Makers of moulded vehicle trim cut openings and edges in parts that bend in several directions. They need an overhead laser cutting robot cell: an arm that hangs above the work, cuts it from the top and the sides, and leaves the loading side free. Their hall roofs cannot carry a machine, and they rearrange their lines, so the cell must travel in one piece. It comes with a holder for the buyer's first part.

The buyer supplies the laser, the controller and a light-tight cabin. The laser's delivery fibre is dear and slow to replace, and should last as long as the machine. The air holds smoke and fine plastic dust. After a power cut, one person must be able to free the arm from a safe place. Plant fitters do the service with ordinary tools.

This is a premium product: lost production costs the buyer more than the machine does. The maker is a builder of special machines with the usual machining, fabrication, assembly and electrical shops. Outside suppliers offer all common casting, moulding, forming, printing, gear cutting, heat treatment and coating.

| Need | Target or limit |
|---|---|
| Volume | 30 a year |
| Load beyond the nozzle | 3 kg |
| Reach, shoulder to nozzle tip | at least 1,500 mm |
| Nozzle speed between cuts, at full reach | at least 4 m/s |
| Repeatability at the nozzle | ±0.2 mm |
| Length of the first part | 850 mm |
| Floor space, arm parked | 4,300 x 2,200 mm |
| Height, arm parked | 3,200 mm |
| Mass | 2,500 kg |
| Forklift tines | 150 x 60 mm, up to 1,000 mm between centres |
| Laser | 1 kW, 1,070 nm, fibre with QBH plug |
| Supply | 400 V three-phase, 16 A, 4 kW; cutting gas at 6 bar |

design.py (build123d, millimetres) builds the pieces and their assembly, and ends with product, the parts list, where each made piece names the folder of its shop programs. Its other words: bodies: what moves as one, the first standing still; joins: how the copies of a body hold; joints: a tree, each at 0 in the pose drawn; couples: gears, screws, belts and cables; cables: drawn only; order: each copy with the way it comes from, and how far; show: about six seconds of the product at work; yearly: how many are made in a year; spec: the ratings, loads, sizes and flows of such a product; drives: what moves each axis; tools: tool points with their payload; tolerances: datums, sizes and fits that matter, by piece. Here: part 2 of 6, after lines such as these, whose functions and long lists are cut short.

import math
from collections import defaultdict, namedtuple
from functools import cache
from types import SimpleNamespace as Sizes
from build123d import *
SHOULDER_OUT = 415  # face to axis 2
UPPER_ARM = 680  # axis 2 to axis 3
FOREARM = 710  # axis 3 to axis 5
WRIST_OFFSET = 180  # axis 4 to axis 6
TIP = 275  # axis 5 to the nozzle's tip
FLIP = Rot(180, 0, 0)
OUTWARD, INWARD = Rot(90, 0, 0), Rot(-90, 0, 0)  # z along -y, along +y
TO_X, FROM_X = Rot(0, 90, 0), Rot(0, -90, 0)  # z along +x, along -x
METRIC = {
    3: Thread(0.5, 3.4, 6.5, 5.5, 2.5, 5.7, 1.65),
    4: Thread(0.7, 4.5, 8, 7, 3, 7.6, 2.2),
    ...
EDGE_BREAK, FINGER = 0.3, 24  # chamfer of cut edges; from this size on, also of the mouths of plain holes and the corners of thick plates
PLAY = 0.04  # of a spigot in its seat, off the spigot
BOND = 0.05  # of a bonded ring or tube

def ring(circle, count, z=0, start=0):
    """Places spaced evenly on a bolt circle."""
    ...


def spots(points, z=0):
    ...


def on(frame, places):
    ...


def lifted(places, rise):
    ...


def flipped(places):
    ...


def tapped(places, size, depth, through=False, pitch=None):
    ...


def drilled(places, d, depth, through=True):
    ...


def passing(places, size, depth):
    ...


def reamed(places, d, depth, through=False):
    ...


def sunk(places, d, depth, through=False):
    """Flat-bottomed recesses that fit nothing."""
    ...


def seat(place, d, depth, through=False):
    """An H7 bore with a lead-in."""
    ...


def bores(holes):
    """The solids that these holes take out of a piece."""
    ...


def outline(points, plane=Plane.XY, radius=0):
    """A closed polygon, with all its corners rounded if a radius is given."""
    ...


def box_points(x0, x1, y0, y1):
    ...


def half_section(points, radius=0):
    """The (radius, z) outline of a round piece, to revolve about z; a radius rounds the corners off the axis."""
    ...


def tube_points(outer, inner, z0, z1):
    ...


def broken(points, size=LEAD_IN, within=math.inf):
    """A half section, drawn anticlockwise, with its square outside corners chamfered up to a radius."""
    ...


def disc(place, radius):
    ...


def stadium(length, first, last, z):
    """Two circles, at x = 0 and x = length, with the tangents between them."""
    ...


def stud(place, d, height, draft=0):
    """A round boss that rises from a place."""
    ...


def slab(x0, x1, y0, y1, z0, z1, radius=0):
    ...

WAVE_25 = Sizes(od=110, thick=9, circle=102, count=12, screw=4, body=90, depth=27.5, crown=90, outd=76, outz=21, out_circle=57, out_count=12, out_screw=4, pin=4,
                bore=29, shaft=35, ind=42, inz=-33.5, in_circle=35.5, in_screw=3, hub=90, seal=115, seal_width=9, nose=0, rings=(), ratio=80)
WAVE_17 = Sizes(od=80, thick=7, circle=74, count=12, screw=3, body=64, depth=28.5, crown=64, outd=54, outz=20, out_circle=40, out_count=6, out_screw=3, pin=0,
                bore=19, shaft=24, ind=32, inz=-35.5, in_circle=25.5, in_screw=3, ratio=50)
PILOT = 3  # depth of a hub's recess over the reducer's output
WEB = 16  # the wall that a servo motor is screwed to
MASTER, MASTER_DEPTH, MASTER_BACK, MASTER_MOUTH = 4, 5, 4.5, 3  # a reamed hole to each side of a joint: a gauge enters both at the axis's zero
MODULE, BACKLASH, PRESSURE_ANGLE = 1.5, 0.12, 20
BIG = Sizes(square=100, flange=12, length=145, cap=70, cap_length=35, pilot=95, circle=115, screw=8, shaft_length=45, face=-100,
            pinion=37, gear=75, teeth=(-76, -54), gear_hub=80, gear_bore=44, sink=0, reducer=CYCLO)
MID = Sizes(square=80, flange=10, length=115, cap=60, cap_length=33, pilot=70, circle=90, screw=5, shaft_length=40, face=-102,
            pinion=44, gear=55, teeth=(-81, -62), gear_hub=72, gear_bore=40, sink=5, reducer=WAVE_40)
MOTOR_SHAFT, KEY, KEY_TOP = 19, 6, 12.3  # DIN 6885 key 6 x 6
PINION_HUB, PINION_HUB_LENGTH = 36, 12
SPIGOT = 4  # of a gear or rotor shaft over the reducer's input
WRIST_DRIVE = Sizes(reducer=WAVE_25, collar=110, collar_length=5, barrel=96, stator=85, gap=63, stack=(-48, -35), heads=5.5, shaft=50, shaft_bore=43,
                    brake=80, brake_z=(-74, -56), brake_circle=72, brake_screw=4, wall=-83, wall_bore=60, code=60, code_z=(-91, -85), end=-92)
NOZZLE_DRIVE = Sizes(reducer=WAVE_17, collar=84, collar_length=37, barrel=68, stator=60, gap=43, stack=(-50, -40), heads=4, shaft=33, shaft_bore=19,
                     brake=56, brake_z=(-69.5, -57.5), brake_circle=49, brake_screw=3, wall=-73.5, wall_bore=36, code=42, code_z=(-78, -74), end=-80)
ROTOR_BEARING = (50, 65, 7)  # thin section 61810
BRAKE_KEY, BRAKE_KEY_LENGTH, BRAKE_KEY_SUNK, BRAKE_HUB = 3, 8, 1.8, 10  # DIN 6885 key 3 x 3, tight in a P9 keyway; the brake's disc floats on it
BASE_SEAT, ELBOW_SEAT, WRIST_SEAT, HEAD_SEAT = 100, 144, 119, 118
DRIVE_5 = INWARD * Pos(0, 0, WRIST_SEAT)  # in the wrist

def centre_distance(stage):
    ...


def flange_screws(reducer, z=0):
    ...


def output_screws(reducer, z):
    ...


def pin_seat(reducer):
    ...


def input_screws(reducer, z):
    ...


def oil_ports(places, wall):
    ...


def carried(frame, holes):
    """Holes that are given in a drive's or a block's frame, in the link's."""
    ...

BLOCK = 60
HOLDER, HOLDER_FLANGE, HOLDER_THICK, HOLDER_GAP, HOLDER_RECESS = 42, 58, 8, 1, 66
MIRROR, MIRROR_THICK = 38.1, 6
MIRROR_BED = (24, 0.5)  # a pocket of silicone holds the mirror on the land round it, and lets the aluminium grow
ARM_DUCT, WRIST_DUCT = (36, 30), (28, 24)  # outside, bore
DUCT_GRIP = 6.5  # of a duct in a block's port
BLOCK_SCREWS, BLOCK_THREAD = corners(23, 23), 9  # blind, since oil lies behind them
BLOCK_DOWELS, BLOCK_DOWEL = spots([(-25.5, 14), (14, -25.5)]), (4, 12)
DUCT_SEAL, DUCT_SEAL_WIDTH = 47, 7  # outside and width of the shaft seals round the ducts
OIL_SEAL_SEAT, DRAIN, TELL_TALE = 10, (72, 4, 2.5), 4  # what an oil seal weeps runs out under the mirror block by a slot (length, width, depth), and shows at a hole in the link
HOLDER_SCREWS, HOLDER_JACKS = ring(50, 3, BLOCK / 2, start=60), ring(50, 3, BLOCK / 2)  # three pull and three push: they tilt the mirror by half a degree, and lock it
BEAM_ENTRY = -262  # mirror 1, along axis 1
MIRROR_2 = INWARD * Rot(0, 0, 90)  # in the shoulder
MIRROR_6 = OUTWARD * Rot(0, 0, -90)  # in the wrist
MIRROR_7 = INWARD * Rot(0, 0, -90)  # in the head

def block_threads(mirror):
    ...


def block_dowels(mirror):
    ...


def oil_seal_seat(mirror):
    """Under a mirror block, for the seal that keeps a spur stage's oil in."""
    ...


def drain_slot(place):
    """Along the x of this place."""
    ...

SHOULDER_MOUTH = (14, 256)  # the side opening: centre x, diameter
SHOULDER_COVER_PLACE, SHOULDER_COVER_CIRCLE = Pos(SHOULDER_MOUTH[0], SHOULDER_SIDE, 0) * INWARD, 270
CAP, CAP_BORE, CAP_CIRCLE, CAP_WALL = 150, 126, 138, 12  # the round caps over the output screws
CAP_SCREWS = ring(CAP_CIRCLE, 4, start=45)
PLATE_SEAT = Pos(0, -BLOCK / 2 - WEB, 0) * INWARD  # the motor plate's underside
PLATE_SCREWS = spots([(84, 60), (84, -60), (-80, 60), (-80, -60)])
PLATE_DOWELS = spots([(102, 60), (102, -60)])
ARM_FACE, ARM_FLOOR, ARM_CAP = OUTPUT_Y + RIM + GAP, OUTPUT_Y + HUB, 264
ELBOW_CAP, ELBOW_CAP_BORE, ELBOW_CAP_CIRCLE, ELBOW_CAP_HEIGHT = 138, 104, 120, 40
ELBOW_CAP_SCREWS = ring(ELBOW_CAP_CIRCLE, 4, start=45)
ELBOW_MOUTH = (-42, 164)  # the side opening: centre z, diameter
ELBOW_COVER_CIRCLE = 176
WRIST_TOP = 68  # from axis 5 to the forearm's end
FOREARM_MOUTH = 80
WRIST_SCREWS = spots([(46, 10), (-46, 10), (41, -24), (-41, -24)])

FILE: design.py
# ---------------------------------------------------------------- Covers of the castings
# Printed domes, as circles: height, centre x, radius. A screw sits in a pocket on a solid lug.
COVER_WALL, COVER_GRIP = 3.5, 5
SHOULDER_DOME = [(0, 0, 142), (20, 5, 133), (40, 15, 118), (58, 31, 97), (72, 48, 72), (80, 60, 46)]
ELBOW_DOME = [(0, 0, 94), (15, 2, 91), (29, 7, 82), (40, 14, 68), (46, 20, 50)]
ELBOW_CAP_DOME = [(0, 0, ELBOW_CAP / 2), (14, 0, 68), (26, 0, 65), (35, 0, 57), (ELBOW_CAP_HEIGHT, 0, 42)]
COVER_POCKET = 11
ELBOW_CAP_NOTCH = 16  # above this height a pocket is open to the outside, where its wall would run out to nothing


def dome(rows, screws, mouth):
    height = rows[-1][0]
    inside = [(min(z, height - COVER_WALL), x, r - COVER_WALL * (1 + z / height)) for z, x, r in rows[:-2] + rows[-1:]]
    inside[-1] = (inside[-1][0], inside[-1][1] - 2, rows[-1][2] + 2)
    with BuildPart() as room:
        loft([disc(Pos(x, 0, z), r) for z, x, r in inside])
        add([stud(place * Pos(0, 0, -1), 17, height) for place in screws], mode=Mode.SUBTRACT)
    with BuildPart() as cover:
        loft([disc(Pos(x, 0, z), r) for z, x, r in rows])
        add(room.part, mode=Mode.SUBTRACT)
        add(stud(Pos(0, 0, -1), mouth, 4), mode=Mode.SUBTRACT)
        add(bores(sunk(lifted(screws, height), COVER_POCKET, height - COVER_GRIP) + drilled(flipped(screws), 5.8, COVER_GRIP)), mode=Mode.SUBTRACT)
    return cover.part


def pocket_notches(screws, low, high):
    """They open the screws' pockets outward."""
    return [place * slab(0, COVER_POCKET, -COVER_POCKET / 2, COVER_POCKET / 2, low, high) for place in screws]


def make_shoulder_cover():
    with BuildPart() as cover:
        add(dome(SHOULDER_DOME, ring(SHOULDER_COVER_CIRCLE, 6, start=30), SHOULDER_MOUTH[1]))
    return cover.part


def make_elbow_cover():
    screws = ring(ELBOW_COVER_CIRCLE, 4, start=45)
    with BuildPart() as cover:
        add(dome(ELBOW_DOME, screws, ELBOW_MOUTH[1]))
        add(pocket_notches(screws, COVER_GRIP, ELBOW_DOME[-1][0]), mode=Mode.SUBTRACT)
    return cover.part


def make_elbow_cap():
    with BuildPart() as cap:
        add(dome(ELBOW_CAP_DOME, ELBOW_CAP_SCREWS, ELBOW_CAP_BORE))
        add(pocket_notches(ELBOW_CAP_SCREWS, ELBOW_CAP_NOTCH, ELBOW_CAP_HEIGHT), mode=Mode.SUBTRACT)
        add(stud(Pos(0, 0, ELBOW_CAP_HEIGHT - 1), 24, 2), mode=Mode.SUBTRACT)  # dimple on the axis
    return cap.part


# ---------------------------------------------------------------- Spur stages
# Each runs in the oil of its reducer, in a closed room with two plugs; the motors have shaft seals, and sit on flange sealant.
def gear_face(teeth, z):
    """Involute teeth, the first one on +x."""
    pitch, alpha = MODULE * teeth / 2, math.radians(PRESSURE_ANGLE)
    base, root, tip = pitch * math.cos(alpha), pitch - 1.25 * MODULE, pitch + MODULE
    involute = lambda angle: math.tan(angle) - angle
    half = lambda r: (math.pi * MODULE / 2 - BACKLASH) / (2 * pitch) + involute(alpha) - involute(math.acos(min(base / r, 1)))
    point = lambda r, angle: (r * math.cos(angle), r * math.sin(angle), z)
    edges, step, foot = [], math.tau / teeth, root + 0.3 * MODULE
    for k in range(teeth):
        rising = [point(r, k * step - half(r)) for r in (foot, pitch, tip)]
        falling = [point(r, k * step + half(r)) for r in (tip, pitch, foot)]
        edges += [Edge.make_three_point_arc(*rising), Edge.make_three_point_arc(rising[-1], point(tip, k * step), falling[0]), Edge.make_three_point_arc(*falling),
                  Edge.make_three_point_arc(falling[-1], point(root, (k + 0.5) * step), point(foot, (k + 1) * step - half(foot)))]
    return Face(Wire(edges))


def toothed_wheel(profile, teeth, z0, z1):
    """A turned blank, with the teeth in place of its rim."""
    root = MODULE * (teeth / 2 - 2)
    with BuildPart() as wheel:
        revolve(half_section([(min(r, root), z) for r, z in profile]), Axis.Z)
        extrude(Face(gear_face(teeth, z0).outer_wire(), [Wire.make_circle(root - 1, Plane.XY.offset(z0))]), z1 - z0, dir=(0, 0, 1))
    return wheel.part


def gear_profile(stage):
    (z0, z1), reducer, tip = stage.teeth, stage.reducer, MODULE * (stage.gear + 2) / 2
    top, hub, bore = reducer.inz + SPIGOT, stage.gear_hub / 2, stage.gear_bore / 2
    return broken([(bore, z0), (tip, z0), (tip, z1), (hub + 1, z1), (hub, z1 + 1), (hub, top), (reducer.ind / 2, top), (reducer.ind / 2, reducer.inz), (bore, reducer.inz)], within=hub + 1)


def gear_holes(stage):
    reducer, heads = stage.reducer, stage.teeth[0] + stage.sink
    counterbores = sunk(input_screws(reducer, stage.teeth[0]), METRIC[reducer.in_screw].sink, stage.sink) if stage.sink else []
    return counterbores + passing(input_screws(reducer, heads), reducer.in_screw, reducer.inz - heads)


def input_gear(stage):
    with BuildPart() as gear:
        add(toothed_wheel(gear_profile(stage), stage.gear, *stage.teeth))
        add(bores(gear_holes(stage)), mode=Mode.SUBTRACT)
    return gear.part


def pinion_teeth(stage):
    """From and to, above the motor's flange."""
    return stage.teeth[0] - stage.face, stage.teeth[1] - stage.face


def pinion_profile(stage):
    (z0, z1), tip, bore = pinion_teeth(stage), MODULE * (stage.pinion + 2) / 2, MOTOR_SHAFT / 2
    low = z0 - PINION_HUB_LENGTH
    return broken([(bore, low), (PINION_HUB / 2, low), (PINION_HUB / 2, z0 - 1), (PINION_HUB / 2 + 1, z0), (tip, z0), (tip, z1), (bore, z1)], within=PINION_HUB / 2 + 1)


def pinion_screw(stage):
    return Pos(PINION_HUB / 2, 0, pinion_teeth(stage)[0] - PINION_HUB_LENGTH / 2) * TO_X


def pinion_holes(stage):
    return tapped([pinion_screw(stage)], 5, PINION_HUB / 2 - KEY_TOP + 1, True)


def pinion(stage):
    with BuildPart() as wheel:
        add(toothed_wheel(pinion_profile(stage), stage.pinion, *pinion_teeth(stage)))
        add(slab(0, KEY_TOP, -KEY / 2, KEY / 2, 0, stage.shaft_length + 2), mode=Mode.SUBTRACT)
        add(bores(pinion_holes(stage)), mode=Mode.SUBTRACT)
    return wheel.part


def make_main_gear():
    return input_gear(BIG)


def make_elbow_gear():
    return input_gear(MID)


def make_main_pinion():
    return pinion(BIG)


def make_elbow_pinion():
    return pinion(MID)


# Motor 2's plate, in the frame of PLATE_SEAT. The gear case under it is sealed on the reducer's back.
PLATE_OUTLINE = [(-94, -50), (-88, -72), (117, -72), (135, -38), (140, 0), (135, 38), (117, 72), (-88, 72), (-94, 50)]
PLATE_MOTOR, PLATE_MIRROR = Pos(centre_distance(BIG), 0, WEB), PLATE_SEAT.inverse() * MIRROR_2
GEAR_CASE, GEAR_CASE_DEPTH = (70, 39), 39.8  # radii round gear and pinion
GEAR_CASE_END = Pos(0, 0, -GEAR_CASE_DEPTH) * FLIP
CASE_RING, CASE_GROOVE = (126, 3), (4, 2.1)  # O-ring: bore, cord; its groove: width, depth
PLATE_PLUGS = spots([(-37, 37), (-37, -37)], WEB)
PLATE_DRAIN = Pos(0, 0, WEB) * Rot(0, 0, 90)
PLATE_MOTOR_SCREWS = on(PLATE_MOTOR, ring(BIG.circle, 4, start=-45))  # two beside the case, two over it
MOTOR_PLATE_HOLES = (
    seat(PLATE_MOTOR, BIG.pilot, PILOT + 1) + sunk([PLATE_MOTOR * Pos(0, 0, -PILOT - 1)], 64, 45)
    + tapped(PLATE_MOTOR_SCREWS[:2], BIG.screw, WEB, True) + tapped(PLATE_MOTOR_SCREWS[2:], BIG.screw, WEB - 1)
    + sunk([GEAR_CASE_END], 120, GEAR_CASE_DEPTH - 6) + sunk([Pos(0, 0, -6) * FLIP], 80, 4)
    + oil_seal_seat(PLATE_MIRROR) + sunk([Pos(0, 0, WEB - OIL_SEAL_SEAT)], ARM_DUCT[0] + 2, WEB - OIL_SEAL_SEAT + 2, True)
    + block_threads(PLATE_MIRROR) + block_dowels(PLATE_MIRROR) + oil_ports(PLATE_PLUGS, WEB + 6)
    + passing(lifted(PLATE_SCREWS, WEB), 8, WEB) + reamed(lifted(PLATE_DOWELS, WEB), 8, WEB, True))


def gear_case_outline():
    return stadium(centre_distance(BIG), *GEAR_CASE, 0)


def make_motor_plate():
    with BuildPart() as plate:
        extrude(outline(PLATE_OUTLINE, radius=8), WEB)
        extrude(gear_case_outline(), GEAR_CASE_DEPTH, dir=(0, 0, -1))
        width, depth = CASE_GROOVE
        revolve(half_section(tube_points(sum(CASE_RING) + width, sum(CASE_RING) - width, -GEAR_CASE_DEPTH, depth - GEAR_CASE_DEPTH)), Axis.Z, mode=Mode.SUBTRACT)
        add(bores(MOTOR_PLATE_HOLES), mode=Mode.SUBTRACT)
        add(drain_slot(PLATE_DRAIN), mode=Mode.SUBTRACT)
    return plate.part


# ---------------------------------------------------------------- Frameless cartridges
SHAFT_FLOOR = 5
BRAKE_TURN, LEAD_TURN = 60, 120  # the brake's first screw and the way of the leads, from the encoder's reader
READER_THICK = 5
LINER_WALL, LINER_FLOOR, LINER_PLAY = 1.5, 1, 0.2  # an insulating cup takes the stator's shoulder, lines the room of the rear winding head, and parts it from the brake's dust


def brake_screws(drive, z):
    return flipped(ring(drive.brake_circle, 3, z, start=BRAKE_TURN))


def reader_screws(drive, z):
    return flipped(spots([(drive.code / 2 + 6, side * 8) for side in (1, -1)], z))


def lead_way(drive, z):
    return Rot(0, 0, LEAD_TURN) * Pos(drive.brake / 2 - 2.5, 0, z) * FLIP


def housing_earth(drive):
    """The earth screw on the housing's back; x points to the way of the leads."""
    return Rot(0, 0, LEAD_TURN + 35) * Pos(drive.brake / 2 - 2, 0, drive.wall) * Rot(0, 0, -105) * FLIP


def liner_seat(drive):
    return drive.brake_z[1] + 0.5


def liner_profile(drive):
    outer, bore, low, high = (drive.stator - LINER_PLAY) / 2, drive.shaft / 2 + 2, liner_seat(drive), drive.stack[0]
    return [(bore, low), (outer, low), (outer, high), (outer - LINER_WALL, high), (outer - LINER_WALL, low + LINER_FLOOR), (bore, low + LINER_FLOOR)]


def liner_holes(drive):
    return drilled([lead_way(drive, liner_seat(drive))], 4, LINER_FLOOR)


def winding_liner(drive):
    with BuildPart() as liner:
        revolve(half_section(liner_profile(drive)), Axis.Z)
        add(bores(liner_holes(drive)), mode=Mode.SUBTRACT)
    return liner.part


def housing_profile(drive):
    reducer, floor = drive.reducer, drive.brake_z[0]
    barrel, bore, back = (drive.barrel - PLAY) / 2, drive.wall_bore / 2, drive.brake / 2 + 0.5
    bearing = [(ROTOR_BEARING[1] / 2, floor), (ROTOR_BEARING[1] / 2, floor - ROTOR_BEARING[2]), (bore, floor - ROTOR_BEARING[2])]
    return broken([
        (bore, drive.wall), (barrel, drive.wall), (barrel, -drive.collar_length), (drive.collar / 2, -drive.collar_length), (drive.collar / 2, 0),
        (reducer.body / 2, 0), (reducer.body / 2, -reducer.depth - 1), (drive.stator / 2, -reducer.depth - 1), (drive.stator / 2, liner_seat(drive)),
        (back, liner_seat(drive)), (back, floor), *(bearing if drive is WRIST_DRIVE else [(bore, floor)])])


def housing_holes(drive):
    thick = drive.brake_z[0] - drive.wall
    return (passing(flange_screws(drive.reducer), drive.reducer.screw, drive.collar_length) + passing(brake_screws(drive, drive.wall), drive.brake_screw, thick)
            + tapped(reader_screws(drive, drive.wall) + [housing_earth(drive)], 3, thick, True) + drilled([lead_way(drive, drive.wall)], 5, thick))


def motor_housing(drive):
    with BuildPart() as housing:
        revolve(half_section(housing_profile(drive)), Axis.Z)
        add(bores(housing_holes(drive)), mode=Mode.SUBTRACT)
    return housing.part


def shaft_screw_z(drive):
    return drive.reducer.inz - SHAFT_FLOOR if drive.shaft_bore > drive.reducer.bore else drive.end


def shaft_profile(drive):
    reducer, r, shoulder = drive.reducer, drive.shaft / 2, drive.stack[1] + 2
    cup = [(reducer.bore / 2, shaft_screw_z(drive)), (drive.shaft_bore / 2, shaft_screw_z(drive))] if drive.shaft_bore > reducer.bore else []
    return broken([(drive.shaft_bore / 2, drive.end), (r, drive.end), (r, shoulder), (r + 2.5, shoulder), (r + 2.5, reducer.inz + SPIGOT),
                   (reducer.ind / 2, reducer.inz + SPIGOT), (reducer.ind / 2, reducer.inz), (reducer.bore / 2, reducer.inz), *cup], 0.3)


def shaft_holes(drive):
    return passing(ring(drive.reducer.in_circle, 6, drive.reducer.inz), drive.reducer.in_screw, drive.reducer.inz - shaft_screw_z(drive))


def keyway_floor(drive):
    """Between two screws; x runs along the shaft."""
    return Pos(0, drive.shaft / 2 - BRAKE_KEY_SUNK, drive.brake_z[1] - BRAKE_HUB / 2) * INWARD * Rot(0, 0, 90)


def rotor_shaft(drive):
    with BuildPart() as shaft:
        revolve(half_section(shaft_profile(drive)), Axis.Z)
        with BuildSketch(Plane(keyway_floor(drive))):
            SlotOverall(BRAKE_KEY_LENGTH, BRAKE_KEY)
        extrude(amount=BRAKE_KEY, mode=Mode.SUBTRACT)
        add(bores(shaft_holes(drive)), mode=Mode.SUBTRACT)
    return shaft.part


def make_wrist_motor_housing():
    return motor_housing(WRIST_DRIVE)


def make_nozzle_motor_housing():
    return motor_housing(NOZZLE_DRIVE)


def make_wrist_winding_liner():
    return winding_liner(WRIST_DRIVE)


def make_nozzle_winding_liner():
    return winding_liner(NOZZLE_DRIVE)


def make_wrist_rotor_shaft():
    return rotor_shaft(WRIST_DRIVE)


def make_nozzle_rotor_shaft():
    return rotor_shaft(NOZZLE_DRIVE)


# ---------------------------------------------------------------- Mirror blocks, holders and ducts
BLOCK_GRIP, BLOCK_CORNER = 48, 3
END_PLAY = 0.5  # of a duct, at each end
DUCT_LEAD_IN = (0.4, 1.2)  # across, along
MIRROR_BLOCK_HOLES = (
    seat(Pos(0, 0, BLOCK / 2), HOLDER, BLOCK, True) + seat(Pos(BLOCK / 2, 0, 0) * TO_X, ARM_DUCT[0] + BOND, DUCT_GRIP + END_PLAY)
    + sunk([Pos(BLOCK / 2 - DUCT_GRIP - END_PLAY, 0, 0) * TO_X], ARM_DUCT[1], 10, True) + tapped(HOLDER_SCREWS, 3, 8)
    + sunk(lifted(BLOCK_SCREWS, BLOCK / 2), METRIC[4].sink, BLOCK - BLOCK_GRIP) + passing(lifted(BLOCK_SCREWS, BLOCK_GRIP - BLOCK / 2), 4, BLOCK_GRIP)
    + seat(Pos(0, 0, -BLOCK / 2) * FLIP, DUCT_SEAL, DUCT_SEAL_WIDTH) + reamed(flipped(lifted(BLOCK_DOWELS, -BLOCK / 2)), BLOCK_DOWEL[0], BLOCK_DOWEL[1] / 2 + 0.5))
HOLDER_TIP, HOLDER_STEP, HOLDER_LAND, HOLDER_TOP = -10, 18.5, 26.5, BLOCK / 2 + HOLDER_GAP + HOLDER_THICK  # it pivots on the short land under its flange
HOLDER_BODY, HOLDER_GROOVE = HOLDER - 0.7, (19.4, 21, 23.7)  # the groove squeezes an O-ring 38 x 2 by a fifth: radius, from, to
HOLDER_PROFILE = broken([(0, HOLDER_TIP), (HOLDER_BODY / 2, HOLDER_TIP), (HOLDER_BODY / 2, HOLDER_LAND - 1), ((HOLDER - PLAY) / 2, HOLDER_LAND), ((HOLDER - PLAY) / 2, HOLDER_TOP - HOLDER_THICK),
                         (HOLDER_FLANGE / 2, HOLDER_TOP - HOLDER_THICK), (HOLDER_FLANGE / 2, HOLDER_TOP), (0, HOLDER_TOP)])
MIRROR_FACE = Rot(0, 135, 0)  # z is the mirror's normal
MIRROR_POCKET = sunk([MIRROR_FACE * Pos(0, 0, -MIRROR_THICK)], *MIRROR_BED)
HOLDER_HOLES = (tapped([Pos(0, 0, HOLDER_TOP)], 8, 12)  # takes the thermal switch, or a screw that draws the holder out
                + passing(lifted(HOLDER_SCREWS, HOLDER_GAP + HOLDER_THICK), 3, HOLDER_THICK) + tapped(lifted(HOLDER_JACKS, HOLDER_GAP + HOLDER_THICK), 3, HOLDER_THICK, True))


def make_mirror_block():
    with BuildPart() as block:
        Box(BLOCK, BLOCK, BLOCK)
        fillet(block.edges().filter_by(Axis.Z), BLOCK_CORNER)
        add(bores(MIRROR_BLOCK_HOLES), mode=Mode.SUBTRACT)
    return block.part


def make_mirror_holder():
    with BuildPart() as holder:
        revolve(half_section(HOLDER_PROFILE), Axis.Z)
        add(MIRROR_FACE * slab(-BLOCK, BLOCK, -HOLDER, HOLDER, -MIRROR_THICK, HOLDER) & stud(Pos(0, 0, HOLDER_STEP) * FLIP, HOLDER + 2, BLOCK), mode=Mode.SUBTRACT)
        revolve(half_section(box_points(HOLDER_GROOVE[0], HOLDER, *HOLDER_GROOVE[1:])), Axis.Z, mode=Mode.SUBTRACT)
        add(bores(HOLDER_HOLES + MIRROR_POCKET), mode=Mode.SUBTRACT)
    return holder.part


PORT = BLOCK / 2 - DUCT_GRIP  # a duct's end, from a mirror
WRIST_PORT, WRIST_DUCT_END, HEAD_PORT = 40, 16, 28
GAS_TUBE, GAS_TUBE_SPAN = (18, 16), (22, HEAD_SEAT + 28)  # leads beam and purge gas through drive 6; from mirror 7
HEAD_DEEP, FACED = 155, 2  # half the depth of the column's head; the depth of the seats that are milled in it after welding
DUCTS = {  # section, length
    "Entry duct": (ARM_DUCT, HEAD_DEEP - FACED + DUCT_GRIP - PORT),
    "Axis 1 duct": (ARM_DUCT, SHOULDER_OUT - BEAM_ENTRY - 2 * PORT),
    "Joint duct": (ARM_DUCT, ARM_FLOOR - PORT),
    "Upper arm duct": (ARM_DUCT, UPPER_ARM - 2 * PORT),
    "Forearm duct": (WRIST_DUCT, FOREARM - PORT - WRIST_PORT),
    "Wrist duct": (WRIST_DUCT, WRIST_OFFSET - WRIST_DUCT_END - HEAD_PORT),
    "Gas tube": (GAS_TUBE, GAS_TUBE_SPAN[1] - GAS_TUBE_SPAN[0]),
}


def duct_profile(name):
    (outer, inner), length = DUCTS[name]
    r, (across, along) = outer / 2, DUCT_LEAD_IN
    return [(inner / 2, 0), (r - across, 0), (r, along), (r, length - along), (r - across, length), (inner / 2, length)]


def duct(name):
    with BuildPart() as tube:
        revolve(half_section(duct_profile(name)), Axis.Z)
    return tube.part


def make_entry_duct():
    return duct("Entry duct")


def make_axis_1_duct():
    return duct("Axis 1 duct")


def make_joint_duct():
    return duct("Joint duct")


def make_upper_arm_duct():
    return duct("Upper arm duct")


def make_forearm_duct():
    return duct("Forearm duct")


def make_wrist_duct():
    return duct("Wrist duct")


def make_gas_tube():
    return duct("Gas tube")


PEDESTAL, PEDESTAL_HEIGHT, PEDESTAL_FLANGE, PEDESTAL_FOOT = 52, 182, 84, 10
PEDESTAL_SCREWS = ring(70, 4, start=45)
PEDESTAL_THREAD, PEDESTAL_BORE = (30, 1.5, 16), 25
PEDESTAL_PROFILE = broken([((ARM_DUCT[0] + BOND) / 2, 0), (PEDESTAL_FLANGE / 2, 0), (PEDESTAL_FLANGE / 2, PEDESTAL_FOOT), (PEDESTAL / 2, PEDESTAL_FOOT),
                           (PEDESTAL / 2, PEDESTAL_HEIGHT), (PEDESTAL_BORE / 2, PEDESTAL_HEIGHT), (PEDESTAL_BORE / 2, DUCT_GRIP), ((ARM_DUCT[0] + BOND) / 2, DUCT_GRIP)])
PURGE_PORT = Pos(0, PEDESTAL / 2, 145) * INWARD  # clean gas goes in here, and leaves above the lens
PEDESTAL_HOLES = (tapped([Pos(0, 0, PEDESTAL_HEIGHT)], PEDESTAL_THREAD[0], PEDESTAL_THREAD[2], pitch=PEDESTAL_THREAD[1])
                  + passing(flipped(PEDESTAL_SCREWS), 6, PEDESTAL_FOOT) + tapped([PURGE_PORT], 10, 16, True, 1))


def make_collimator_pedestal():
    with BuildPart() as pedestal:
        revolve(half_section(PEDESTAL_PROFILE), Axis.Z)
        add(bores(PEDESTAL_HOLES), mode=Mode.SUBTRACT)
    return pedestal.part


# ---------------------------------------------------------------- Caps
CAP_RIM, CAP_CROWN, CAP_GRIP = 10, 15, 4.5
CAP_PROFILE = broken([(0, -PILOT), ((CAP_BORE - 0.2) / 2, -PILOT), ((CAP_BORE - 0.2) / 2, 0), (CAP / 2, 0), (CAP / 2, CAP_RIM - 1), (CAP / 2 - 1, CAP_RIM),
                      (CAP_BORE / 2, CAP_RIM), (32, CAP_CROWN), (0, CAP_CROWN)])
CAP_HOLES = sunk(lifted(CAP_SCREWS, CAP_RIM), METRIC[5].sink, CAP_RIM - CAP_GRIP) + passing(lifted(CAP_SCREWS, CAP_GRIP), 5, CAP_GRIP) + tapped([Pos(0, 0, CAP_CROWN)], 8, 10)
DISC, DISC_THICK = 110, 8
DISC_PROFILE = broken([(0, 0), (DISC / 2, 0), (DISC / 2, 4), (DISC / 2 - 5, DISC_THICK), (20, DISC_THICK), (15, DISC_THICK + 3), (0, DISC_THICK + 3)])
DISC_SCREWS = ring(80, 3, start=90)
DISC_HOLES = passing(lifted(DISC_SCREWS, DISC_THICK), 3, DISC_THICK)


def make_round_cap():
    with BuildPart() as cap:
        revolve(half_section(CAP_PROFILE), Axis.Z)
        add(bores(CAP_HOLES), mode=Mode.SUBTRACT)
    return cap.part


def make_wrist_cover():
    with BuildPart() as cover:
        revolve(half_section(DISC_PROFILE), Axis.Z)
        add(bores(DISC_HOLES), mode=Mode.SUBTRACT)
    return cover.part


# ---------------------------------------------------------------- Wrist and head
WRIST_BARREL, WRIST_BACK, WRIST_NECK = 118, -54, (53, 48)  # the neck: half its width at the top in x, and in y
WRIST_FRONT, WRIST_CELL = WRIST_SEAT - WRIST_DRIVE.collar_length, 24  # the cartridge's bore, from and to
WRIST_GRIP = 20
WRIST_SEAL = (WRIST_DUCT[0], DUCT_SEAL, DUCT_SEAL_WIDTH)  # keeps the drive's dust from mirror 6
WRIST_COVER = Pos(0, WRIST_BACK, 0) * OUTWARD
WRIST_TOP_FACE = Pos(0, 0, -WRIST_TOP) * FLIP
WRIST_SOCKETS = [turn * Pos(0, -7, 0) * Pos(side * 45, 0, WRIST_BARREL / 2 - 5) for turn, side in ((TO_X, 1), (FROM_X, -1))]  # the head's lead and its gas
WRIST_SPIGOT = WRIST_TOP_FACE * Pos(0, 0, PILOT)
WRIST_WAY, *WRIST_SIDE_WAYS, SWITCH_WAY = flipped(spots([(0, 28), (27, -7), (-27, -7), (0, -33)], -WRIST_TOP - PILOT))  # drive 5, the head's lead, its gas, mirror 6's switch
SOCKET_THREAD, GAS_THREAD, ELBOW_THREAD = (17, 1), (10, 1), (6, 1)


def port(place, thread, way, depth):
    """The thread of a socket or a fitting, and the way drilled on from it."""
    return tapped([place], thread[0], 10, pitch=thread[1]) + drilled([place], way, depth, False)

WRIST_BODY_HOLES = (
    seat(Pos(0, WRIST_FRONT, 0) * INWARD, WRIST_DRIVE.barrel, WRIST_FRONT - WRIST_CELL) + tapped(on(DRIVE_5, flange_screws(WAVE_25, -WRIST_DRIVE.collar_length)), WAVE_25.screw, 10)
    + sunk([WRIST_COVER], HOLDER_RECESS, -WRIST_BACK - BLOCK / 2) + seat(MIRROR_6 * Pos(0, 0, BLOCK / 2), HOLDER, BLOCK / 2 + WRIST_CELL - WRIST_SEAL[2], True)
    + seat(Pos(0, WRIST_CELL, 0) * INWARD, *WRIST_SEAL[1:]) + tapped(on(MIRROR_6, HOLDER_SCREWS), 3, 8) + tapped(on(WRIST_COVER, DISC_SCREWS), 3, 10)
    + seat(WRIST_SPIGOT, WRIST_DUCT[0] + 2 * BOND, WRIST_TOP + PILOT - WRIST_PORT + END_PLAY) + sunk([Pos(0, 0, END_PLAY - WRIST_PORT) * FLIP], WRIST_DUCT[1], WRIST_PORT - 14, True)
    + passing(flipped(lifted(WRIST_SCREWS, -WRIST_TOP)), 6, WRIST_GRIP) + drilled(lifted(WRIST_SCREWS, WRIST_BARREL / 2), METRIC[6].sink, WRIST_BARREL / 2 + WRIST_TOP - WRIST_GRIP, False)
    + port(WRIST_WAY, SOCKET_THREAD, 10, 32) + port(WRIST_SIDE_WAYS[0], SOCKET_THREAD, 10, 31) + port(WRIST_SIDE_WAYS[1], GAS_THREAD, 6, 29) + drilled([SWITCH_WAY], 4, 42, False)
    + sunk(lifted(WRIST_SOCKETS, 5), 24, 5) + port(WRIST_SOCKETS[0], SOCKET_THREAD, 10, 32) + port(WRIST_SOCKETS[1], ELBOW_THREAD, 4, 29)
    + reamed([Pos(-WRIST_BARREL / 2, WRIST_FRONT - 2 * MASTER_BACK, 0) * FROM_X], MASTER, MASTER_DEPTH))


def wrist_outline():
    """The barrel with its neck, seen along axis 5."""
    r, (top, _) = WRIST_BARREL / 2, WRIST_NECK
    turn = math.atan2(-WRIST_TOP, top) + math.acos(r / math.hypot(top, WRIST_TOP))
    x, z = r * math.cos(turn), r * math.sin(turn)
    return Face(Wire([Edge.make_three_point_arc((x, 0, z), (0, 0, r), (-x, 0, z)),
                      *Wire.make_polygon([(-x, 0, z), (-top, 0, -WRIST_TOP), (top, 0, -WRIST_TOP), (x, 0, z)], close=False).edges()]))


def make_wrist_body():
    with BuildPart() as wrist:
        extrude(wrist_outline(), WRIST_NECK[1], both=True)
        add(stud(Pos(0, WRIST_BACK, 0) * INWARD, WRIST_BARREL, WRIST_FRONT - WRIST_BACK))
        add(stud(WRIST_TOP_FACE, FOREARM_MOUTH - PLAY, PILOT))
        add(bores(WRIST_BODY_HOLES), mode=Mode.SUBTRACT)
    return wrist.part


HEAD_WIDE, HEAD_TOP, HEAD_SIDE, HEAD_CORNER = 92, -58, 50, 14
HEAD_BOTTOM, HEAD_CELL = HEAD_SEAT - NOZZLE_DRIVE.collar_length, 34
FROM_DRIVE_5 = Pos(0, -WRIST_OFFSET, 0) * DRIVE_5
HEAD_HUB = WRIST_SEAT + WAVE_25.outz - WRIST_OFFSET  # y of axis 5's output face
HEAD_GRIP = 64
HEAD_SCREWS = on(FROM_DRIVE_5, ring(WAVE_25.out_circle, 6, WAVE_25.outz))
HEAD_COVER = Pos(HEAD_WIDE / 2, 11, 2) * TO_X * Rot(0, 0, -90)
HEAD_SOCKET, HEAD_CLIP = [Pos(-HEAD_WIDE / 2, y, z) * FROM_X for y, z in ((-12, 42), (30, 8))]  # drive 6's lead, and the clip of the gas hose
HEAD_CROWN = Pos(0, 0, HEAD_TOP) * FLIP
HOLDER_FLOOR = 17  # the end of the holder's bore, beyond mirror 7
# The stops of axis 5: a screw head on the cutting head meets two buffer cups under flange screws of the reducer
HEAD_STOP, CUP_SCREWS, CUP_FLOOR = Pos(0, HEAD_HUB - PILOT, WAVE_25.circle / 2) * OUTWARD, (1, 4), 3
HEAD_BODY_HOLES = (
    seat(Pos(0, HEAD_HUB - PILOT, 0) * OUTWARD, WAVE_25.outd, PILOT) + seat(Pos(0, HEAD_HUB, 0) * OUTWARD, WRIST_DUCT[0] + BOND, -HEAD_HUB - HEAD_PORT) + carried(FROM_DRIVE_5, pin_seat(WAVE_25))
    + drilled([Pos(0, -HEAD_PORT, 0) * OUTWARD], 22, HEAD_PORT - HOLDER_FLOOR)
    + sunk([Pos(0, HEAD_SIDE, 0) * INWARD], HOLDER_RECESS, HEAD_SIDE - BLOCK / 2) + seat(MIRROR_7 * Pos(0, 0, BLOCK / 2), HOLDER, BLOCK / 2 + HOLDER_FLOOR) + tapped(on(MIRROR_7, HOLDER_SCREWS), 3, 8)
    + sunk(lifted(HEAD_SCREWS, BLOCK / 2 - HEAD_HUB), METRIC[4].sink, BLOCK / 2 - HEAD_HUB - HEAD_GRIP) + passing(flipped(HEAD_SCREWS), 4, HEAD_GRIP)
    + seat(Pos(0, 0, HEAD_BOTTOM), NOZZLE_DRIVE.barrel, HEAD_BOTTOM - HEAD_CELL) + tapped(flange_screws(WAVE_17, HEAD_BOTTOM), WAVE_17.screw, 9)
    + seat(Pos(0, 0, HEAD_CELL), GAS_TUBE[0] + BOND, HEAD_CELL - GAS_TUBE_SPAN[0]) + drilled([Pos(0, 0, GAS_TUBE_SPAN[0])], GAS_TUBE[1], 4)
    + tapped(on(HEAD_COVER, DISC_SCREWS), 3, 9) + sunk([HEAD_COVER], 30, 8)
    + tapped([HEAD_SOCKET], SOCKET_THREAD[0], 18, True, SOCKET_THREAD[1]) + tapped([HEAD_CLIP], 5, 10)
    + reamed([Pos(-HEAD_WIDE / 2, HEAD_HUB + MASTER_BACK, 0) * FROM_X], MASTER, MASTER_DEPTH)
    + tapped([HEAD_CROWN], 12, 14, pitch=1.5) + tapped([HEAD_STOP], 4, 9.5, True))


def head_outline():
    return outline(box_points(-HEAD_WIDE / 2, HEAD_WIDE / 2, HEAD_TOP, HEAD_BOTTOM), Plane.XZ.offset(-HEAD_SIDE))


def make_head_body():
    with BuildPart() as head:
        extrude(head_outline(), HEAD_SIDE - HEAD_HUB + PILOT)
        fillet(head.edges().filter_by(Axis.Y).group_by(Axis.Z)[0], HEAD_CORNER)
        add(bores(HEAD_BODY_HOLES), mode=Mode.SUBTRACT)
    return head.part


# The nozzle, in the frame of drive 6
# Mirror 7 and the lens lie in the purge gas, which leaves by the gap round the gas tube's end. The cutting gas comes through a fixed collar, and enters below the sealed cover glass.
# Three screws shift the lens by 0.5 each way, and so centre the beam in the tip. The focus sleeve screws 3 in or out, and a fourth screw locks it.
# Cone and tip are the electrode of the height sensor. Their ceramic insulator snaps at its neck under 140 N at the tip, which is 19 N m at the reducer.
LENS, LENS_SEAT, LENS_THICK, LENS_CLEAR = 20, 30, 4, 16  # focal length 127: the focus lies 1 beyond the tip
LENS_RING = (16, 2, 1.7)  # O-ring: bore, cord, squeezed
NOZZLE_END, CONE_END, TIP_END, FOCUS_TRAVEL = 78, 146, TIP - HEAD_SEAT, 3
RETAINER_THREAD, FOCUS_THREAD, INSULATOR_THREAD, CONE_THREAD, TIP_THREAD = (22, 1), (28, 1), (20, 1), (14, 1), (8, 1)
NOZZLE_GRIP, NOZZLE_FLANGE, NOZZLE_STEP, NOZZLE_JOURNAL = 15, 60, 38, 50  # the flange's diameter and end; the collar's O-rings run on the journal
PURGE_ROOM, PURGE_GAP = (16, 24), (GAS_TUBE[0] / 2 + 0.5, GAS_TUBE_SPAN[1] - HEAD_SEAT + 0.5)  # radius, end
LENS_ROOM, FOCUS_ROOM = (RETAINER_THREAD[0] - RETAINER_THREAD[1]) / 2, (FOCUS_THREAD[0] - FOCUS_THREAD[1]) / 2  # radii
RETAINER_FOOT, RETAINER_SEAT, RETAINER_TOP = LENS_SEAT + LENS_THICK + LENS_RING[2], 41, 43
COVER_GLASS, GLASS_BORE, PUSH_RING = (22, 4), 25.2, 2  # the gas presses the glass on the lens retainer; an O-ring seals its rim, and a push-in ring keeps it
GLASS_END = RETAINER_TOP + COVER_GLASS[1] + PUSH_RING
GAS_WAY, GAS_LEVEL = 2.5, GLASS_END + 2
FOCUS_SEAL, FOCUS_SEAL_FLOOR, LOCK_LEVEL = 29, 63.5, 75  # the bore in which the focus sleeve's O-ring slides
NOZZLE_PROFILE = broken([
    (WAVE_17.outd / 2, WAVE_17.outz - PILOT), (NOZZLE_FLANGE / 2, WAVE_17.outz - PILOT), (NOZZLE_FLANGE / 2, NOZZLE_STEP), (NOZZLE_JOURNAL / 2, NOZZLE_STEP),
    (NOZZLE_JOURNAL / 2, NOZZLE_END - 2), (NOZZLE_JOURNAL / 2 - 0.6, NOZZLE_END), (FOCUS_SEAL / 2, NOZZLE_END), (FOCUS_SEAL / 2, FOCUS_SEAL_FLOOR), (FOCUS_ROOM, FOCUS_SEAL_FLOOR - 1),
    (FOCUS_ROOM, GLASS_END + 0.5), (GLASS_BORE / 2, GLASS_END), (GLASS_BORE / 2, RETAINER_SEAT), (LENS_ROOM, RETAINER_SEAT), (LENS_ROOM, LENS_SEAT), (LENS_CLEAR / 2, LENS_SEAT),
    (LENS_CLEAR / 2, PURGE_GAP[1]), PURGE_GAP, (PURGE_GAP[0], PURGE_ROOM[1]), PURGE_ROOM, (PURGE_ROOM[0], WAVE_17.outz), (WAVE_17.outd / 2, WAVE_17.outz)], 0.3)
NOZZLE_THREADS = (tapped([Pos(0, 0, FOCUS_SEAL_FLOOR)], FOCUS_THREAD[0], 11, pitch=FOCUS_THREAD[1])
                  + tapped([Pos(0, 0, RETAINER_SEAT)], RETAINER_THREAD[0], RETAINER_SEAT - RETAINER_FOOT + 1, True, RETAINER_THREAD[1]))
NOZZLE_HOLES = passing(flipped(output_screws(WAVE_17, WAVE_17.outz)), 3, NOZZLE_GRIP) + drilled(output_screws(WAVE_17, NOZZLE_END), METRIC[3].sink, NOZZLE_END - WAVE_17.outz - NOZZLE_GRIP, False)
SETTER = 10  # length of the screws that centre and lock


def radial(circle, count, z, start):
    """Places on a ring that look outward."""
    return [place * TO_X for place in ring(circle, count, z, start)]


def setters(circle):
    return radial(circle, 3, LENS_SEAT + LENS_THICK / 2, 30)


def lock(circle):
    return radial(circle, 1, LOCK_LEVEL, 90)


FOCUS_LAND = FOCUS_SEAL - 2 * PLAY
NOZZLE_SIDE_HOLES = (
    drilled(setters(NOZZLE_FLANGE), METRIC[3].clear, (NOZZLE_FLANGE - LENS) / 2 - SETTER - 1, False) + tapped(lifted(setters(LENS), SETTER + 1), 3, SETTER + 1, True)
    + tapped(lock(NOZZLE_JOURNAL), 3, (NOZZLE_JOURNAL - FOCUS_LAND) / 2, True) + drilled(radial(NOZZLE_JOURNAL, 3, GAS_LEVEL, 90), GAS_WAY, NOZZLE_JOURNAL / 2 - FOCUS_ROOM + 0.5)
    + drilled(radial(NOZZLE_FLANGE, 1, PURGE_ROOM[1] - 1.5, 90), 2, NOZZLE_FLANGE / 2 - PURGE_ROOM[0] + 0.5))
RETAINER_RELIEF, RETAINER_FLANGE = (LENS_ROOM - 0.2, RETAINER_SEAT - 1.5, RETAINER_SEAT), GLASS_BORE - 0.2  # radius, from, to
RETAINER_RIM = (COVER_GLASS[0] / 2 + 0.4, RETAINER_TOP + 1.3)  # round the glass, under its O-ring: inner radius, top
RETAINER_PROFILE = [(LENS_CLEAR / 2, RETAINER_FOOT), (RETAINER_RELIEF[0], RETAINER_FOOT), (RETAINER_THREAD[0] / 2, RETAINER_FOOT + 0.7), (RETAINER_THREAD[0] / 2, RETAINER_RELIEF[1]),
                    RETAINER_RELIEF[:2], RETAINER_RELIEF[::2], (RETAINER_FLANGE / 2, RETAINER_SEAT), (RETAINER_FLANGE / 2, RETAINER_RIM[1]), RETAINER_RIM, (RETAINER_RIM[0], RETAINER_TOP), (LENS_CLEAR / 2, RETAINER_TOP)]
RETAINER_HOLES = drilled(ring(19, 2, RETAINER_TOP), 1.5, 1.5, False)  # for a pin key
FOCUS_TOP, FOCUS_END, FOCUS_BORE = GAS_LEVEL + 2 + FOCUS_TRAVEL, NOZZLE_END + 1, 14
FOCUS_RELIEF, FOCUS_GROOVE = (13.2, 62, FOCUS_SEAL_FLOOR + FOCUS_TRAVEL), (12.9, 68, 70.7)  # radius, from, to; the groove squeezes an O-ring 25 x 2 by a fifth
FOCUS_PROFILE = [(FOCUS_BORE / 2, FOCUS_TOP), (FOCUS_THREAD[0] / 2 - 0.7, FOCUS_TOP), (FOCUS_THREAD[0] / 2, FOCUS_TOP + 0.7), (FOCUS_THREAD[0] / 2, FOCUS_RELIEF[1]), FOCUS_RELIEF[:2], FOCUS_RELIEF[::2],
                 (FOCUS_THREAD[0] / 2, FOCUS_RELIEF[2]), (FOCUS_LAND / 2, FOCUS_RELIEF[2] + 0.5), (FOCUS_LAND / 2, FOCUS_END), (FOCUS_BORE / 2, FOCUS_END)]
FOCUS_HOLES = tapped([Pos(0, 0, FOCUS_END)], INSULATOR_THREAD[0], 8, pitch=INSULATOR_THREAD[1])
CONE_TOP, CONE_BAND, CONE_BORE = FOCUS_END + 6, (24, 11), (10, 108)  # the band on which the contact runs: diameter, length; the bore and its end
INSULATOR_SPANS, INSULATOR_NECK = ((FOCUS_END - 7, FOCUS_END), (CONE_TOP, CONE_TOP + 6)), (6.25, FOCUS_END + 2, CONE_TOP - 2)  # its two threads; radius, from, to
INSULATOR_PROFILE = [(CONE_BORE[0] / 2, INSULATOR_SPANS[0][0]), *((INSULATOR_THREAD[0] / 2, z) for z in INSULATOR_SPANS[0]), (12, FOCUS_END), (12, INSULATOR_NECK[1]), INSULATOR_NECK[:2], INSULATOR_NECK[::2],
                     (10, INSULATOR_NECK[2]), (10, CONE_TOP), *((CONE_THREAD[0] / 2, z) for z in INSULATOR_SPANS[1]), (CONE_BORE[0] / 2, INSULATOR_SPANS[1][1])]
TIP_THREAD_SPAN = (CONE_END - 9, CONE_END - 2)
CONE_PROFILE = [(CONE_BORE[0] / 2, CONE_TOP), (CONE_BAND[0] / 2 - 1, CONE_TOP), (CONE_BAND[0] / 2, CONE_TOP + 1), (CONE_BAND[0] / 2, CONE_TOP + CONE_BAND[1]), (6.5, CONE_END), (3.5, CONE_END),
                (3.5, CONE_BORE[1]), (CONE_BORE[0] / 2, CONE_BORE[1])]
CONE_HOLES = tapped([Pos(0, 0, CONE_TOP) * FLIP], CONE_THREAD[0], 8, pitch=CONE_THREAD[1]) + tapped([Pos(0, 0, CONE_END)], TIP_THREAD[0], 10, pitch=TIP_THREAD[1])
TIP_RELIEF = (3.2, CONE_END - 2, CONE_END)
TIP_PROFILE = [(2, CONE_END - 9), (3.3, CONE_END - 9), (TIP_THREAD[0] / 2, CONE_END - 8.3), (TIP_THREAD[0] / 2, TIP_RELIEF[1]), (TIP_RELIEF[0], TIP_RELIEF[1]),
               (TIP_RELIEF[0], CONE_END), (6, CONE_END), (6, CONE_END + 4), (1.8, TIP_END), (0.75, TIP_END), (0.75, TIP_END - 4), (2, TIP_END - 4)]
# The collar is centred on the reducer's crown and held by four of its flange screws; its foot covers the heads of the others.
COLLAR, COLLAR_FOOT, COLLAR_END, COLLAR_MOUTH, COLLAR_SCREWS = 68, 5, 96, 30, (1, 4, 7, 10)
COLLAR_BORE, COLLAR_RING, COLLAR_GROOVE = NOZZLE_JOURNAL + 0.3, (NOZZLE_JOURNAL, 2.5), (NOZZLE_JOURNAL / 2 + 2.1, 3.4)  # O-ring: bore, cord; groove: radius, width
COLLAR_RING_LEVELS, GALLERY = (GAS_LEVEL - 7, GAS_LEVEL + 7), 7
COLLAR_GROOVES = [(COLLAR_GROOVE[0], z - width / 2, z + width / 2) for z, width in (*((z, COLLAR_GROOVE[1]) for z in COLLAR_RING_LEVELS), (GAS_LEVEL, GALLERY))]
COLLAR_PROFILE = broken([
    (WAVE_17.crown / 2 + PLAY / 2, WAVE_17.thick), (NOZZLE_DRIVE.collar / 2, WAVE_17.thick), (NOZZLE_DRIVE.collar / 2, WAVE_17.thick + COLLAR_FOOT), (COLLAR / 2, WAVE_17.thick + COLLAR_FOOT), (COLLAR / 2, 58),
    (30, NOZZLE_END + 3), (18, COLLAR_END), (COLLAR_MOUTH / 2, COLLAR_END), (COLLAR_MOUTH / 2, NOZZLE_END + 1), (COLLAR_BORE / 2, NOZZLE_END + 1), (COLLAR_BORE / 2, NOZZLE_STEP + 1),
    (NOZZLE_FLANGE / 2 + 1, NOZZLE_STEP + 1), (NOZZLE_FLANGE / 2 + 1, WAVE_17.outz - PILOT), (WAVE_17.crown / 2 + PLAY / 2, WAVE_17.outz - PILOT)])
CONTACT_SEAT = 20  # from the axis
GAS_INLET, SENSE_CONTACT = Pos(0, COLLAR / 2 - 1, GAS_LEVEL) * INWARD * Rot(0, 0, -90), Pos(0, CONTACT_SEAT, CONE_TOP + 5.5) * INWARD  # on the side away from the wrist
COLLAR_FLANGE = flange_screws(WAVE_17, WAVE_17.thick)
COLLAR_HOLES = (
    passing(flipped([COLLAR_FLANGE[k] for k in COLLAR_SCREWS]), 3, COLLAR_FOOT) + sunk(flipped([place for k, place in enumerate(COLLAR_FLANGE) if k not in COLLAR_SCREWS]), METRIC[3].sink, 3.5)
    + sunk([GAS_INLET * Pos(0, 0, 1)], 13, 1) + tapped([GAS_INLET], ELBOW_THREAD[0], COLLAR / 2 - 1 - COLLAR_GROOVE[0] + 0.3, True)
    + sunk([SENSE_CONTACT * Pos(0, 0, 8)], 10, 8) + tapped([SENSE_CONTACT], 6, CONTACT_SEAT - COLLAR_MOUTH / 2 + 0.4, True))
KEY_HOLES = drilled(setters(COLLAR), 4, 3.2) + drilled(lock(COLLAR), 4, (COLLAR - COLLAR_BORE) / 2 + 0.2)  # a key reaches the four screws at axis 6's zero


def make_nozzle_body():
    with BuildPart() as body:
        revolve(half_section(NOZZLE_PROFILE), Axis.Z)
        add(bores(NOZZLE_THREADS + NOZZLE_HOLES + NOZZLE_SIDE_HOLES), mode=Mode.SUBTRACT)
    return body.part


def make_gas_collar():
    with BuildPart() as collar:
        revolve(half_section(COLLAR_PROFILE), Axis.Z)
        for radius, low, high in COLLAR_GROOVES:
            revolve(half_section(box_points(0, radius, low, high)), Axis.Z, mode=Mode.SUBTRACT)
        add(bores(COLLAR_HOLES + KEY_HOLES), mode=Mode.SUBTRACT)
    return collar.part


def make_lens_retainer():
    with BuildPart() as retainer:
        revolve(half_section(RETAINER_PROFILE), Axis.Z)
        add(bores(RETAINER_HOLES), mode=Mode.SUBTRACT)
    return retainer.part


def make_focus_sleeve():
    with BuildPart() as sleeve:
        revolve(half_section(FOCUS_PROFILE), Axis.Z)
        revolve(half_section(box_points(FOCUS_GROOVE[0], FOCUS_SEAL, *FOCUS_GROOVE[1:])), Axis.Z, mode=Mode.SUBTRACT)
        add(bores(FOCUS_HOLES), mode=Mode.SUBTRACT)
    return sleeve.part


def make_nozzle_cone():
    with BuildPart() as cone:
        revolve(half_section(CONE_PROFILE), Axis.Z)
        add(bores(CONE_HOLES), mode=Mode.SUBTRACT)
    return cone.part


def make_nozzle_tip():
    with BuildPart() as tip:
        revolve(half_section(TIP_PROFILE), Axis.Z)
    return tip.part


# The grey sleeve that leads a conduit down from the elbow, on a post along its z
CONDUIT = 30
POST_TUBE, POST_LENGTH = (20, 9), 118
SLEEVE_FOOT, SLEEVE_AXIS = 10, 42
LIMITER, LIMITER_FLANGE = (12, 8.5), (17, 1.5)  # the steel bush that takes the screw's load
SLEEVE_PROFILE = [(CONDUIT / 2 + 1, -70), (CONDUIT / 2 + 5, -70), (40, 20), (36, 30), (CONDUIT / 2 + 8, 30), (CONDUIT / 2 + 1, 0)]
SLEEVE_BORE = Pos(0, 0, SLEEVE_AXIS) * TO_X


def make_sleeve_post():
    with BuildPart() as post:
        with BuildSketch():
            Circle(POST_TUBE[0] / 2)
            Circle(POST_TUBE[1] / 2, mode=Mode.SUBTRACT)
        extrude(amount=POST_LENGTH)
    return post.part


def make_conduit_sleeve():
    with BuildPart() as sleeve:
        add(SLEEVE_BORE * Solid.revolve(half_section(SLEEVE_PROFILE), 360, Axis.Z))
        add(stud(Pos(), 28, SLEEVE_AXIS - CONDUIT / 2 - 3))
        add(bores(drilled([FLIP], LIMITER[0] + 0.3, SLEEVE_FOOT) + sunk([Pos(0, 0, 90)], LIMITER_FLANGE[0] + 1, 90 - SLEEVE_FOOT)), mode=Mode.SUBTRACT)
    return sleeve.part


# ---------------------------------------------------------------- Plates, tubes and folded sheet
# A flat piece lies on z = 0. windows: rectangles (x0, x1, y0, y1, corner radius) that are cut with the outline.
# dressed: its cut edges are broken on both faces; a piece that is tumbled needs none of that.
Plate = namedtuple("Plate", "points thick holes windows dressed", defaults=((), (), True))
# A folded piece has its base on z = 0, centred, and its walls up: E and W at +x and -x, N and S at +y and -y.
# A closed one has walls that reach on to meet at the corners, where they are welded and dressed.
Tray = namedtuple("Tray", "length width height thick radius sides holes windows closed", defaults=("NESW", (), (), False))
CORNER_GAP = 0.2
# A tube lies along z, centred. groove: width and depth, along its +y face.
Tube = namedtuple("Tube", "width height wall length holes groove", defaults=((), None))


def flat_piece(plate, *windows):
    with BuildPart() as piece:
        extrude(outline(plate.points), plate.thick)
        for window in [*windows, *(outline(box_points(*box), radius=radius) for *box, radius in plate.windows)]:
            extrude(window, plate.thick, mode=Mode.SUBTRACT)
        if plate.dressed:
            upright = [edge for edge in piece.edges().filter_by(Axis.Z) if any(math.dist(tuple(edge @ 0)[:2], corner) < EDGE_BREAK for corner in plate.points)]
            chamfer(piece.edges().filter_by(Plane.XY) + upright * (plate.thick >= FINGER), EDGE_BREAK)
        if plate.holes:
            add(bores(plate.holes), mode=Mode.SUBTRACT)
        for d in {hole.d for hole in plate.holes if hole.d >= FINGER and hole.kind != "tap"}:
            rims = piece.edges().filter_by(GeomType.CIRCLE).filter_by(lambda edge: math.isclose(edge.radius, d / 2))
            if mouths := rims.filter_by(lambda edge: round(edge.arc_center.Z, 3) in (0, plate.thick)):
                chamfer(mouths, EDGE_BREAK)
    return piece.part


def tray_base(tray):
    """The flat part of the base: x0, x1, y0, y1."""
    inset = lambda side: (tray.radius + tray.thick) * (side in tray.sides)
    return -tray.length / 2 + inset("W"), tray.length / 2 - inset("E"), -tray.width / 2 + inset("S"), tray.width / 2 - inset("N")


def tray_edges(tray):
    """For each wall: the middle of the line where its bend starts (x points outward), and its length."""
    x0, x1, y0, y1 = tray_base(tray)
    x, y = (x0 + x1) / 2, (y0 + y1) / 2
    edges = {"E": (Pos(x1, y), y1 - y0), "N": (Pos(x, y1) * Rot(0, 0, 90), x1 - x0), "W": (Pos(x0, y) * Rot(0, 0, 180), y1 - y0), "S": (Pos(x, y0) * Rot(0, 0, -90), x1 - x0)}
    return [edges[side] for side in tray.sides]


def tray_wall(tray, length, trims):
    """A bend and its leg, along y, with the edges of its rim and its ends broken."""
    inner, outer = tray.radius, tray.radius + tray.thick
    bend = lambda r: Edge.make_three_point_arc((0, 0, outer - r), (r * math.sqrt(0.5), 0, outer - r * math.sqrt(0.5)), (r, 0, outer))
    leg = Wire.make_polygon([(outer, 0, outer), (outer, 0, tray.height), (inner, 0, tray.height), (inner, 0, outer)], close=False)
    section = Face(Wire([bend(outer), *leg.edges(), bend(inner), Edge.make_line((0, 0, 0), (0, 0, tray.thick))]))
    with BuildPart() as wall:
        extrude(section, length / 2, both=True)
        if tray.closed:
            extrude(outline(box_points(inner, outer, outer, tray.height), Plane.XZ), length / 2 + tray.radius - CORNER_GAP, both=True)
        for trim in trims:
            add(trim, mode=Mode.SUBTRACT)
        rim = wall.edges().filter_by(Axis.Y).group_by(Axis.Z)[-1]
        ends = [edge for face in wall.faces() if abs(face.normal_at().Y) > 0.5 for edge in face.edges() if not math.isclose(edge.length, tray.thick)]
        chamfer(rim + (wall.edges().filter_by(Axis.Z) if tray.closed else ends), EDGE_BREAK)
    return wall.part


def folded_piece(tray, *trims):
    """trims: solids that are cut off its walls."""
    walls = tray_edges(tray)
    cut = lambda edge: all((edge.center() - place.position).length > 2 * tray.thick for place, _ in walls)
    with BuildPart() as piece:
        extrude(outline(box_points(*tray_base(tray))), tray.thick)
        for *box, radius in tray.windows:
            extrude(outline(box_points(*box), radius=radius), tray.thick, mode=Mode.SUBTRACT)
        if free := piece.edges().filter_by(Plane.XY).filter_by(cut):
            chamfer(free, EDGE_BREAK)
        for place, length in walls:
            add(place * tray_wall(tray, length, [place.inverse() * trim for trim in trims]))
        if tray.holes:
            add(bores(tray.holes), mode=Mode.SUBTRACT)
    return piece.part


def tube_piece(tube):
    with BuildPart() as piece:
        with BuildSketch():
            RectangleRounded(tube.width, tube.height, 2 * tube.wall)
            RectangleRounded(tube.width - 2 * tube.wall, tube.height - 2 * tube.wall, tube.wall, mode=Mode.SUBTRACT)
        extrude(amount=tube.length / 2, both=True)
        if tube.groove:
            width, depth = tube.groove
            extrude(outline(box_points(-width / 2, width / 2, tube.height / 2 - depth, tube.height)), tube.length / 2, both=True, mode=Mode.SUBTRACT)
        if tube.holes:
            add(bores(tube.holes), mode=Mode.SUBTRACT)
        if mouths := piece.edges().filter_by(lambda edge: edge.is_closed and edge.length > math.pi * FINGER - 1):
            chamfer(mouths.group_by(Axis.Y)[0], EDGE_BREAK)
    return piece.part


def within(place, holes):
    """Holes that are given in the product's frame, in that of the piece at this place."""
    return carried(place.inverse(), holes)


def both_faces(places, size, thick):
    """Clearance holes through a sheet that lies on these places."""
    return passing(lifted(places, thick), size, thick)


# ---------------------------------------------------------------- Platform
DECK_X, DECK_Y, DECK_TOP, DECK_THICK = (-2000, 1880), 850, 270, 10
SKIRT, SKIRT_DEPTH = 12, 130
UNDER_DECK = DECK_TOP - DECK_THICK
BEAM_XS = (-1850, -1250, -330, 170, 1030, 1730)  # two of them carry the column's pad
MOUNT_Y, PAD_MOUNT_Y = 760, 300
MOUNTS = [(BEAM_XS[k], MOUNT_Y) for k in (0, 2, 5)] + [(BEAM_XS[k], PAD_MOUNT_Y) for k in (2, 3)]  # in pairs; those under the pad are set last
FORK_XS, FORK_Z = (-570, 20), 196  # the centre of mass lies midway between them
LUG_XS, LUG_THICK = (-1400, 170), 20
CROSS_BEAM = Tube(80, 120, 5, 2 * (DECK_Y - SKIRT), drilled([Pos(0, -60, z) * OUTWARD for z in (MOUNT_Y, PAD_MOUNT_Y, -PAD_MOUNT_Y, -MOUNT_Y)], 24, 5))
FORK_TUBE = Tube(180, 100, 6, 2 * (DECK_Y - SKIRT))
